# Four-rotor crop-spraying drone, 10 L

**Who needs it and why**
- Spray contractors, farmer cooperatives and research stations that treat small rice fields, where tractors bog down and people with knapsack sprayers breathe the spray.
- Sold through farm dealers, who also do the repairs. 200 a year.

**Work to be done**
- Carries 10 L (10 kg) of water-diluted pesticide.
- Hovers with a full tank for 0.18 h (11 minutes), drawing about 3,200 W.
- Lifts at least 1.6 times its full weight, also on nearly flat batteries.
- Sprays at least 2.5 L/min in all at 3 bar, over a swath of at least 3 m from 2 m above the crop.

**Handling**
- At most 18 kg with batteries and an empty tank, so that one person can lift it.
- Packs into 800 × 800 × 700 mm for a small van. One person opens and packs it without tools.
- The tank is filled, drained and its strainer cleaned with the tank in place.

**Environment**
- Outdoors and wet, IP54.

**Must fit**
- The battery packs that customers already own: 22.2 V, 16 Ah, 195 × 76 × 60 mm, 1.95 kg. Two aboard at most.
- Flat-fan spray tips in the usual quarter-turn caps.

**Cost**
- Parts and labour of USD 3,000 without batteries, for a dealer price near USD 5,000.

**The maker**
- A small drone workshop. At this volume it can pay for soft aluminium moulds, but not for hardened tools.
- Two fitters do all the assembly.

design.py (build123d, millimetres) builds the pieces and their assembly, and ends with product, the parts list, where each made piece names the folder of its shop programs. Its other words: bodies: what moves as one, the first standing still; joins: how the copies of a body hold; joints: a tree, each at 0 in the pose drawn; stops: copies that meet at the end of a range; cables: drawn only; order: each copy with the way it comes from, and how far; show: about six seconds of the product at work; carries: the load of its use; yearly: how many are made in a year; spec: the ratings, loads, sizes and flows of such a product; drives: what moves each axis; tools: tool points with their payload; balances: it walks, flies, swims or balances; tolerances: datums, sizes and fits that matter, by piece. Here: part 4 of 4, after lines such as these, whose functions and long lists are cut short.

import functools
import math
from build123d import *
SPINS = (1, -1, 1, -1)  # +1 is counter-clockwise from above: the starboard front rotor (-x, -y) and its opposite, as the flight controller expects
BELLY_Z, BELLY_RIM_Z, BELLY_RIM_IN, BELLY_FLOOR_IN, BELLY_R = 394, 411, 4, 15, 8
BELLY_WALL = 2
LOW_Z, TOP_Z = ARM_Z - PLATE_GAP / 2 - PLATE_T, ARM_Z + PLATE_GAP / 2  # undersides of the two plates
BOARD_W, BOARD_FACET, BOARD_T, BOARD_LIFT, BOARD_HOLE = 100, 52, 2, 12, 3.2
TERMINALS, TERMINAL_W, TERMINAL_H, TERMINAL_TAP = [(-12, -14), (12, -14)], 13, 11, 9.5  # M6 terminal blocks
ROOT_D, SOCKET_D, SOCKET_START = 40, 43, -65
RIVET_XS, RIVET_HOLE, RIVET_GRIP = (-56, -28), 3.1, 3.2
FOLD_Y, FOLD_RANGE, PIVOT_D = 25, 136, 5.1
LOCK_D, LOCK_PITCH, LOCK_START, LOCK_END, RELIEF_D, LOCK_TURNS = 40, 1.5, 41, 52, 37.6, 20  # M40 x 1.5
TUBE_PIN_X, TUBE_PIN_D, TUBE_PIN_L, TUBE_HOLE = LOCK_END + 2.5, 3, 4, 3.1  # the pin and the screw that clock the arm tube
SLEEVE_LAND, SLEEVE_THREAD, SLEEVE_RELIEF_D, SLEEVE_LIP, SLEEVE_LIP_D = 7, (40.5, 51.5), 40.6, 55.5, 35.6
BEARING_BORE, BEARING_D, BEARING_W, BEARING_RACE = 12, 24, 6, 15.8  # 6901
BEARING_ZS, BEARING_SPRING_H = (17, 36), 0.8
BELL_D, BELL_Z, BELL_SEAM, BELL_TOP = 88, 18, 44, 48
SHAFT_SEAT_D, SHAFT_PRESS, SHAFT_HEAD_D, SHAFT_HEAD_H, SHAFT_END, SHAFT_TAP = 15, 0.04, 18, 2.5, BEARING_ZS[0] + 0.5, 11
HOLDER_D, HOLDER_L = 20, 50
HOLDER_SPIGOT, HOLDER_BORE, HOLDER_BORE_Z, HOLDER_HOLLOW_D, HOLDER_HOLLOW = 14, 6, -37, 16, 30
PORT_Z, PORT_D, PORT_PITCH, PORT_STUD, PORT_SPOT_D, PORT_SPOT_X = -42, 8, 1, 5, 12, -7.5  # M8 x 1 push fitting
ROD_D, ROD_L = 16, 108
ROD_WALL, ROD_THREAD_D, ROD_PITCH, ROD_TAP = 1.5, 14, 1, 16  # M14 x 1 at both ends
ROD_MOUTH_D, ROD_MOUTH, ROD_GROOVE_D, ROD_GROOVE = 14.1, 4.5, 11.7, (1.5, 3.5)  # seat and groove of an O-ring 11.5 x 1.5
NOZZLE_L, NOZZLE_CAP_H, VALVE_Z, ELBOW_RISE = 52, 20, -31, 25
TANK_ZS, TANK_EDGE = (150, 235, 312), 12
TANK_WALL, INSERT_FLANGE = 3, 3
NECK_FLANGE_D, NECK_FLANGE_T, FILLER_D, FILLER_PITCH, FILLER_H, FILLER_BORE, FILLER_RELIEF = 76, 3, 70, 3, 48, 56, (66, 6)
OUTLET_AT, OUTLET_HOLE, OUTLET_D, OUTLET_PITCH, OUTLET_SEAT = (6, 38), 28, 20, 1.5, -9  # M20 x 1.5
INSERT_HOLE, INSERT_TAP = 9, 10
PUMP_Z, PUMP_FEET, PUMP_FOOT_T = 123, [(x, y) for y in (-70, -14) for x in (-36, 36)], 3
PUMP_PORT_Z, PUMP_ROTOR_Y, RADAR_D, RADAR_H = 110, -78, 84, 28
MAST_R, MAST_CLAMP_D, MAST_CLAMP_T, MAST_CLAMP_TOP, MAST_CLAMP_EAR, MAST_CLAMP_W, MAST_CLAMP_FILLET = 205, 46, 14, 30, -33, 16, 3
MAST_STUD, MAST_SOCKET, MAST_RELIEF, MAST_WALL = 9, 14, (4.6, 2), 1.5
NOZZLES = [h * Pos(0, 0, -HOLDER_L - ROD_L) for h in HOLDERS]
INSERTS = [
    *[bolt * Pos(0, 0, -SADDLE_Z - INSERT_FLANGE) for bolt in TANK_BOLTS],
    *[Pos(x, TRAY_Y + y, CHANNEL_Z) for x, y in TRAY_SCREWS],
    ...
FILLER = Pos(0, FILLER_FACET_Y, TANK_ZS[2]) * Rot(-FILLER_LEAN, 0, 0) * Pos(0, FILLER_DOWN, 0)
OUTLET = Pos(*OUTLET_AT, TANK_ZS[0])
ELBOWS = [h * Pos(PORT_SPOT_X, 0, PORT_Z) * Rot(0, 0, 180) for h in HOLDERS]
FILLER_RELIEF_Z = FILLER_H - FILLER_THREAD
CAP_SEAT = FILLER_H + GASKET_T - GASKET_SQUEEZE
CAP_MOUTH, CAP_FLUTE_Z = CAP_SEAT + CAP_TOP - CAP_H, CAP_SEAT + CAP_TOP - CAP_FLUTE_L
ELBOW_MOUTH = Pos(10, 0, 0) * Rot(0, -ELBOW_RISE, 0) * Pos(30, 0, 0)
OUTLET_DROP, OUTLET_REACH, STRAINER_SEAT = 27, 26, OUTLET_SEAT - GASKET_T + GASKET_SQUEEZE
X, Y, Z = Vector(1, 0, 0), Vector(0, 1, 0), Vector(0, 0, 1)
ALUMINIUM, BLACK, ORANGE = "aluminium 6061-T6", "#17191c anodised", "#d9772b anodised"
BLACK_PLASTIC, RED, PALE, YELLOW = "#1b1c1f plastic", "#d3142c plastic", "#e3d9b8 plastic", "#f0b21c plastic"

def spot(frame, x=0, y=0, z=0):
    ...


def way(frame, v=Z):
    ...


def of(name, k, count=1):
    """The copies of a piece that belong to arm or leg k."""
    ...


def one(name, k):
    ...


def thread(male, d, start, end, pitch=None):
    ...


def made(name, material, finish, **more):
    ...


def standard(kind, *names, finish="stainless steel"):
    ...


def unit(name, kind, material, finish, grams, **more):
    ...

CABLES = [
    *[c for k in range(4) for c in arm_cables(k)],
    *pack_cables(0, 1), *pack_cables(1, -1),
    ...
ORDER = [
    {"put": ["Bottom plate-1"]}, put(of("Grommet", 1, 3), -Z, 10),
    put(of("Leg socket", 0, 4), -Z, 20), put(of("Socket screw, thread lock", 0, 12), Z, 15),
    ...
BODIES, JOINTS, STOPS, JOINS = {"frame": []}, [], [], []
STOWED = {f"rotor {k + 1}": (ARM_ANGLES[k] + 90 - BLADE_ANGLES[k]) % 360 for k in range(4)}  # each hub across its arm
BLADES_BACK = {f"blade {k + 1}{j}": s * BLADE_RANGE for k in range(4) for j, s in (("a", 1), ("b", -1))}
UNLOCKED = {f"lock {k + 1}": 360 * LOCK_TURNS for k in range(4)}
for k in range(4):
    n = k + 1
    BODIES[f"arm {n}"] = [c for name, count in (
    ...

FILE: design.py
BODIES["pump rotor"], BODIES["cap"] = ["Pump rotor-1"], ["Filler cap-1", "Cap gasket-1", "Cap vent-1"]
JOINTS += [
    {"name": "pump", "type": "hinge", "on": "frame", "moves": "pump rotor", "at": [0, PUMP_ROTOR_Y, PUMP_Z], "axis": list(Y)},
    {"name": "filler", "type": "screw", "on": "frame", "moves": "cap", "at": spot(FILLER), "axis": way(FILLER), "pitch": FILLER_PITCH, "range": [0, 2160], "comes_out": True},
]
JOINS += [[boss, "Tank-1", "weld"] for boss in of("Tank boss M4", 0, len(INSERTS)) + ["Filler neck-1", "Tank outlet-1"]]  # all welds on the tank are spin welds
JOINS += [[nut, "Top plate-1", "press"] for nut in of("Deck nut", 0, 4)] + [[nut, "Radar bracket-1", "press"] for nut in of("Radar nut", 0, 2)]
TAPED = [*[(module, "Deck-1") for module in ("Flight controller-1", "Power module-1", "Receiver-1", "CAN hub-1")], ("Status lamp-1", "Belly tray-1")]
JOINS += [[*pair, "glue"] for pair in TAPED]  # double-sided foam tape, which peels off for a change
JOINS += [[strap, piece, "tie"] for strap in of("Battery strap", 0, 2) for piece in ("Battery tray-1", "Battery-1", "Battery-2")]  # drawn tight through a buckle and closed by hook and loop
JOINS += [[terminal, "Power board-1", "solder"] for terminal in of("Main terminal", 0, 2)]
JOINS += [["Lead tie-1", "Leg-4", "tie"], ["Lead tie-2", "Leg-3", "tie"], ["Filler basket-1", "Filler neck-1", "rests"]]
JOINS += [["Flow meter-1", "Pump-1", "press"]]  # the collet and O-ring of a push-in port
JOINS += [["Battery pad-1", "Battery tray-1", "glue"], ["Rim seal-1", "Bottom plate-1", "glue"], ["Lamp window-1", "Lamp box-1", "glue"],
          ["Mast clamp-1", "Root tube-1", "clamp"], ["Mast-1", "Mast foot-1", "glue"], ["Satellite antenna-1", "Mast-1", "glue"], ["Aerial clip-1", "Leg-1", "clamp"], ["Whip aerial-1", "Aerial clip-1", "glue"]]

NOZZLE_UNIT = "nozzle body with diaphragm check valve, 50 mesh strainer, quarter-turn cap and 110-02 flat-fan tip"
PUMP_UNIT = "diaphragm pump 5 L/min with sensorless brushless motor 44 V 120 W and driver"
MOTOR_UNIT = "frameless sensorless brushless outrunner motor 8120, 100 rpm/V, 44 V 2400 W"
MAIN_PLUG_UNIT = "QS8-S anti-spark plug pair 150 A, 300 A peak"
SPIN = 360 * 6

product = {
    "name": "Agricultural spraying drone (quadcopter, 10 L)",
    "yearly": 200,
    "pieces": {
        **{k: v for name in ("Bottom plate", "Top plate", "Deck", "Arm clamp", "Canopy post", "Hinge root", "Motor pod", "Motor base", "Bell cap", "Propeller hub", "Hub cap",
                             "Leg socket", "Leg", "Skid", "Battery tray") for k, v in made(name, ALUMINIUM, BLACK).items()},
        **made("Root tube", ALUMINIUM, ORANGE), **made("Mast clamp", ALUMINIUM, ORANGE, threads=[thread(False, 6, (0, MAST_CLAMP_TOP, 0), (0, ROOT_D / 2, 0))]),
        **made("Hinge tip", ALUMINIUM, BLACK, threads=[thread(True, LOCK_D, (LOCK_START, 0, 0), (LOCK_END, 0, 0), LOCK_PITCH)]),
        **made("Lock sleeve", ALUMINIUM, BLACK, threads=[thread(False, LOCK_D, (SLEEVE_THREAD[0], 0, 0), (SLEEVE_THREAD[1], 0, 0), LOCK_PITCH)]),
        **made("Rod holder", ALUMINIUM, BLACK, threads=[thread(True, ROD_THREAD_D, (0, 0, -HOLDER_L - ROD_GROOVE[1]), (0, 0, -HOLDER_L - HOLDER_SPIGOT), ROD_PITCH)]),
        **made("Drop rod", ALUMINIUM, BLACK, threads=[thread(False, ROD_THREAD_D, (0, 0, end + s * ROD_MOUTH), (0, 0, end + s * ROD_TAP), ROD_PITCH) for end, s in ((0, 1), (ROD_L, -1))]),
        **made("Mast foot", ALUMINIUM, BLACK, threads=[thread(True, 6, (0, 0, -MAST_RELIEF[1]), (0, 0, -MAST_STUD))]),  # fitted with thread lock
        **made("Mast", ALUMINIUM, "aluminium"), **made("Outer spacer", ALUMINIUM, "aluminium"), **made("Inner spacer", ALUMINIUM, "aluminium"),
        **made("Motor shaft", "stainless steel 303", "stainless steel"),
        **made("Radar bracket", "aluminium 5052-H32", BLACK), **made("Lamp back", ALUMINIUM, "aluminium"),
        **made("Canopy", "ASA", RED), **made("Belly tray", "ASA", RED),
        **made("Rim seal", "foam", "black rubber"), **made("Arm seal", "foam", "black rubber"), **made("Skid sleeve", "foam", "#2a2e33 rubber"), **made("Cap gasket", "rubber EPDM", "black rubber"),
        **made("Battery pad", "rubber EPDM", "black rubber"), **made("Lamp gasket", "foam", "black rubber"),
        **made("Propeller blade CW", "PA6-GF30", BLACK_PLASTIC), **made("Propeller blade CCW", "PA6-GF30", BLACK_PLASTIC),
        **made("Tee half", "PA6-GF30", BLACK_PLASTIC), **made("Tank saddle", "PA6-GF30", BLACK_PLASTIC),
        **made("Tank", "HDPE", PALE),
        **made("Filler neck", "HDPE", PALE, threads=[thread(True, FILLER_D, (0, 0, FILLER_RELIEF_Z), (0, 0, FILLER_H), FILLER_PITCH)]),
        **made("Filler cap", "HDPE", BLACK_PLASTIC, threads=[thread(False, FILLER_D, (0, 0, CAP_MOUTH), (0, 0, CAP_SEAT - FILLER_RELIEF[1]), FILLER_PITCH)]),
        **made("Lamp box", "PA12", "#e6e3d3 plastic"), **made("Aerial clip", "PA12", BLACK_PLASTIC), **made("Lamp window", "acrylic", "#2a3034 clear"),
        **made("Power board", "FR4", "green"), **made("Lamp board", "FR4", "black"),
        **standard("ISO4762 M3x6", "Deck screw, thread lock"), **standard("ISO4762 M3x8", "Locating screw, thread lock"),
        **standard("ISO4762 M3x12", "Radar screw, nylon patch", "Fuse screw"), **standard("ISO4762 M3x16", "Mast screw, thread lock", "Clip bolt"),
        **standard("ISO4762 M3x20", "Hub screw, thread lock"), **standard("ISO4762 M3x30", "Leg bolt"), **standard("ISO4762 M3x35", "Tee bolt", "Motor screw, thread lock"),
        **standard("ISO4762 M4x12", "Pod clamp screw, thread lock", "Pump screw, nylon patch", "Lamp screw, nylon patch"), **standard("ISO4762 M4x60", "Clamp bolt"),
        **standard("ISO4762 M5x45", "Fold bolt"), **standard("ISO4762 M6x10", "Terminal screw"), **standard("ISO4762 M4x40", "Tank bolt, nylon patch"),
        **standard(f"RIVET 3x{RIVET_GRIP}", "Root rivet", finish="aluminium"), **standard("CLINCH M3", "Deck nut", "Radar nut"),
        **standard(f"ISO2338 {TUBE_PIN_D}x{TUBE_PIN_L}", "Tube pin"), **standard("ISO7380 M3x5", "Pod locating screw, thread lock"), **standard("ISO7380 M3x6", "Board screw, thread lock", "Holder screw, thread lock"),
        **standard("ISO7380 M3x8", "Post screw, thread lock", "Canopy screw, nylon patch", "Belly screw, nylon patch"), **standard("ISO7380 M4x10", "Socket screw, thread lock", "Tray screw, nylon patch"),
        **standard("ISO7380 M5x10", "Shaft screw, thread lock"), **standard("ISO7380 M5x12", "Pivot screw, thread lock"), **standard("TAPPING 2.9x9.5", "Lamp board screw"),
        **standard("ISO10511 M3", "Leg nut", "Tee nut", "Clip nut", "Fuse nut"), **standard("ISO10511 M4", "Clamp nut"), **standard("ISO7040 M5", "Fold nut"),
        **standard("ISO7089 M3", "Canopy washer", "Belly washer", "Fuse washer"), **standard("ISO7089 M4", "Tank washer"),
        **standard("BEARING 6901", "Bearing outer ring", "Bearing inner ring", finish="steel"), **standard("ORING 35x2", "Sleeve O-ring", finish="black rubber"), **standard("ORING 11.5x1.5", "Rod O-ring", finish="black rubber"),
        **unit("Fold washer", "conical spring washer DIN 6796 M5", "stainless spring steel 301", "stainless steel", 0.7),
        **unit("Terminal washer", "conical spring washer DIN 6796 M6", "stainless spring steel 301", "stainless steel", 1.4),
        **unit("Bearing spring", "wave spring washer 19 x 23.6 x 0.3, free height 1.8, 40 N at 0.8", "stainless spring steel 301", "stainless steel", 0.4, flexible=True),
        **unit("Pivot spring", "wave spring washer 13 x 24 x 0.3, free height 1.2, 140 N at 0.7", "stainless spring steel 301", "stainless steel", 0.8, flexible=True),
        **unit("Fold bush", "flanged polymer plain bearing 5 x 7 x 5, flange 11 x 1", "PA6-GF30", BLACK_PLASTIC, 0.2),
        **unit("Blade bush", "plain bronze bush 12 x 14 x 6", "phosphor bronze", "bronze", 2.2),
        **unit("Circlip", "internal circlip DIN 472 24 x 1.2", "spring steel", "blackened steel", 1, flexible=True),
        **unit("Shaft washer", "washer DIN 9021 M5", "stainless steel 304", "stainless steel", 1.5),
        **unit("Pivot washer", "PTFE shim washer 12.1 x 30 x 0.5", "PTFE", "white plastic", 0.6),
        **unit("Board standoff", "hexagon spacer M3 x 12, female", "brass C360", "brass", 1.9, threads=[thread(False, 3, (0, 0, 0), (0, 0, BOARD_LIFT))]),
        **unit("Belly standoff", "hexagon spacer M3 x 17, female", ALUMINIUM, "aluminium", 0.9, threads=[thread(False, 3, (0, 0, 0), (0, 0, LOW_Z - BELLY_Z - BELLY_WALL))]),
        **unit("Grommet", "rubber membrane grommet for a 20 mm hole", "rubber EPDM", "black rubber", 1.5), **unit("Lamp grommet", "rubber grommet for a 5 mm hole", "rubber EPDM", "black rubber", 0.1),
        **unit("Phase grommet", "rubber grommet for a 7 mm hole", "silicone", "black rubber", 0.2), **unit("Lead bush", "rubber cable bush for a 20 mm hole", "rubber EPDM", "black rubber", 1.5),
        **unit("Tube bung", "rubber membrane cable bung for a 37 mm bore", "rubber EPDM", "black rubber", 5), **unit("Skid plug", "ribbed tube end plug 20 x 1.5", "LDPE", BLACK_PLASTIC, 2),
        **unit("Hose tie", "cable tie 4.6 x 200", "PA6", BLACK_PLASTIC, 1, flexible=True), **unit("Lead tie", "cable tie 4.6 x 120", "PA6", BLACK_PLASTIC, 0.6, flexible=True),
        **unit("Arm tube", "roll-wrapped carbon fibre tube 35 x 32, cut to length, notched and drilled", "carbon fibre", "#202226 plastic", 67),
        **unit("Stator", MOTOR_UNIT, "electrical steel M270-35A", "copper", 340),
        **unit("Magnet ring", MOTOR_UNIT, "mild steel S235", BLACK, 135),
        **unit("Speed controller", "potted sensorless field-oriented speed controller 14S 80 A", ALUMINIUM, "#3a3d42 paint", 65),
        **unit("Arm lamp", "potted LED navigation lamp 5 V 0.5 W", "PC", "#7ef0c0 plastic", 4), **unit("Status lamp", "potted LED status lamp 5 V 1 W", "PC", "white plastic", 8),
        **unit("Flight controller", "agricultural flight controller 5 V 4 W with gyroscopes, accelerometers and barometer", ALUMINIUM, "#2e3238 paint", 87),
        **unit("Power module", "power module 14S to 5 V 3 A with voltage sensing", ALUMINIUM, BLACK, 35), **unit("Receiver", "2.4 GHz control and telemetry receiver 5 V 1 W", "ABS", BLACK_PLASTIC, 15),
        **unit("CAN hub", "CAN bus hub module 12 V 0.1 W, 4 ports", "ABS", BLACK_PLASTIC, 8), **unit("Satellite antenna", "GNSS antenna with compass 5 V 0.5 W", "ASA", "white plastic", 45),
        **unit("Whip aerial", "2.4 GHz whip aerial", "TPE", BLACK_PLASTIC, 14), **unit("Radar", "24 GHz height radar 12 V 2 W", "PC", BLACK_PLASTIC, 95),
        **unit("Battery", "lithium polymer battery pack 22.2 V 16 Ah with balance lead", "PVC", "#191b26 plastic", 1950),
        **unit("Battery strap", "hook-and-loop battery strap 25 x 500", "fabric", "#15161a plastic", 14),
        **unit("Battery plug", MAIN_PLUG_UNIT, "PA6", YELLOW, 20), **unit("Harness plug", MAIN_PLUG_UNIT, "PA6", YELLOW, 18),
        **unit("Phase socket", "MR60PW three-pole plug pair", "PA6", YELLOW, 4), **unit("Phase plug", "MR60PW three-pole plug pair", "PA6", YELLOW, 4),
        **unit("Drive socket", "XT60PW plug pair", "PA6", YELLOW, 4), **unit("Drive plug", "XT60PW plug pair", "PA6", YELLOW, 4),
        **unit("Balance plug", "JST-XH plug, 7 poles", "PA6", "white plastic", 1), **unit("Service plug", "sealed 3-pole plug with cap", "PA6", BLACK_PLASTIC, 4),
        **unit("Main terminal", "tinned brass board terminal M6, 25 pins, 250 A", "brass C360", "tin", 14, threads=[thread(False, 6, (0, 0, TERMINAL_H), (0, 0, TERMINAL_H - TERMINAL_TAP))]),
        **unit("Main lug", "ring lug M6 for 8 AWG", "copper", "tin", 4), **unit("Main fuse", "sealed screw-down holder with MIDI fuse 58 V 150 A", "PA6-GF30", BLACK_PLASTIC, 35),
        **unit("Pump", PUMP_UNIT, "PA6-GF30", BLACK_PLASTIC, 290), **unit("Pump rotor", PUMP_UNIT, ALUMINIUM, BLACK, 55),
        **unit("Flow meter", "turbine flow meter 0.5 to 6 L/min, 5 V, 12 mm push fittings", "acetal (POM)", BLACK_PLASTIC, 35),
        **unit("Feed tee", "push-in tee 8-12-8", "acetal (POM)", BLACK_PLASTIC, 12), **unit("Branch tee", "push-in tee 8 mm", "acetal (POM)", BLACK_PLASTIC, 9),
        **unit("Hose elbow", "push-in swivel elbow M8 x 1 to 8 mm, stainless stud with sealing ring", "stainless steel 316", BLACK_PLASTIC, 14, threads=[thread(True, PORT_D, (0, 0, 0), (-PORT_STUD, 0, 0), PORT_PITCH)]),
        **unit("Nozzle body", NOZZLE_UNIT, "PA6-GF30", BLACK_PLASTIC, 26, threads=[thread(True, ROD_THREAD_D, (0, 0, ROD_GROOVE[1]), (0, 0, HOLDER_SPIGOT), ROD_PITCH)]),
        **unit("Nozzle cap", NOZZLE_UNIT, "PA6", "#109a62 plastic", 5),
        **unit("Nozzle tip", NOZZLE_UNIT, "acetal (POM)", YELLOW, 1), **unit("Nozzle strainer", NOZZLE_UNIT, "stainless steel 304", "stainless steel", 1),
        **unit("Tank outlet", "spin-weld tank boss M20 x 1.5", "HDPE", PALE, 7, threads=[thread(False, OUTLET_D, (0, 0, OUTLET_SEAT), (0, 0, TANK_WALL), OUTLET_PITCH)]),
        **unit("Outlet strainer", "screw-in suction strainer M20 x 1.5, 50 mesh, with 12 mm push-in swivel elbow", "PP", BLACK_PLASTIC, 18, threads=[thread(True, OUTLET_D, (0, 0, STRAINER_SEAT), (0, 0, 0), OUTLET_PITCH)]),
        **unit("Outlet gasket", "rubber sealing washer 20 x 27 x 2", "rubber EPDM", "black rubber", 0.6), **unit("Filler basket", "filler strainer basket 55 x 70, 30 mesh", "PP", "white plastic", 10),
        **unit("Cap vent", "push-in rubber tank breather valve", "rubber FKM", "black rubber", 1),
        **unit("Tank boss M4", "blind spin-weld boss with M4 insert", "HDPE", PALE, 3, threads=[thread(False, 4, (0, 0, INSERT_FLANGE), (0, 0, -INSERT_TAP))]),
    },
    "bodies": BODIES,
    "joins": JOINS,
    "joints": JOINTS,
    "stops": STOPS,
    "drives": [
        *[{"joint": f"rotor {k + 1}", "by": [one("Stator", k), one("Magnet ring", k)], "rated": 3, "peak": 5, "speed": 26400, "brake": False} for k in range(4)],
        {"joint": "pump", "by": ["Pump-1", "Pump rotor-1"], "rated": 0.15, "peak": 0.3, "speed": 21000, "brake": False},
    ],
    "tolerances": {
        "Bell cap": {"features": [{"at": [SHAFT_SEAT_D / 2, 0, BELL_TOP], "size": "H7"}]},
        "Motor shaft": {"features": [{"at": [(SHAFT_SEAT_D + SHAFT_PRESS) / 2, 0, BELL_TOP], "size": "js6"}, {"at": [BEARING_BORE / 2, 0, BEARING_ZS[1]], "size": "js6"}]},
        "Motor base": {"features": [{"at": [BEARING_D / 2, 0, BEARING_ZS[1]], "size": "H7"}]},
    },
    "tools": [{"on": "Tank-1", "at": [0, 0, TANK_ZS[1]], "payload_kg": 10}],
    "balances": True,
    "cables": CABLES,
    "order": ORDER,
    "show": [
        {"move": {**{f"rotor {k + 1}": SPINS[k] * SPIN + STOWED[f"rotor {k + 1}"] for k in range(4)}, "pump": SPIN}, "seconds": 3.5, "steady": True},
        {"move": BLADES_BACK, "seconds": 0.8},
        {"move": UNLOCKED, "seconds": 0.8},
        {"move": {f"fold {k + 1}": FOLD_RANGE for k in range(4)}, "seconds": 1.5},
    ],
    "carries": [{"on": ["Battery tray-1"], "newtons": 40}],
    "spec": {"grams": 14900, "volts": 44.4, "watts": 3200, "run_hours": 0.18, "ip": 54, "use": "outdoor, wet", "rpm": 2800,
             "flows": [{"of": "water", "bar": 3, "in": spot(ELBOWS[0] * ELBOW_MOUTH, -4), "out": spot(NOZZLES[0], 0, 0, -NOZZLE_L - 22), "bore": 0.8},
                       {"of": "water", "bar": 0.02, "in": spot(FILLER, 0, 0, FILLER_H / 2), "out": spot(OUTLET, 0, OUTLET_REACH - 4, -OUTLET_DROP), "bore": 3}],
             "loads": [{"on": one("Propeller hub", k), "newtons": 150, "way": list(Z)} for k in range(4)] + [{"on": "Tank-1", "newtons": 100, "way": list(-Z)}]},
}
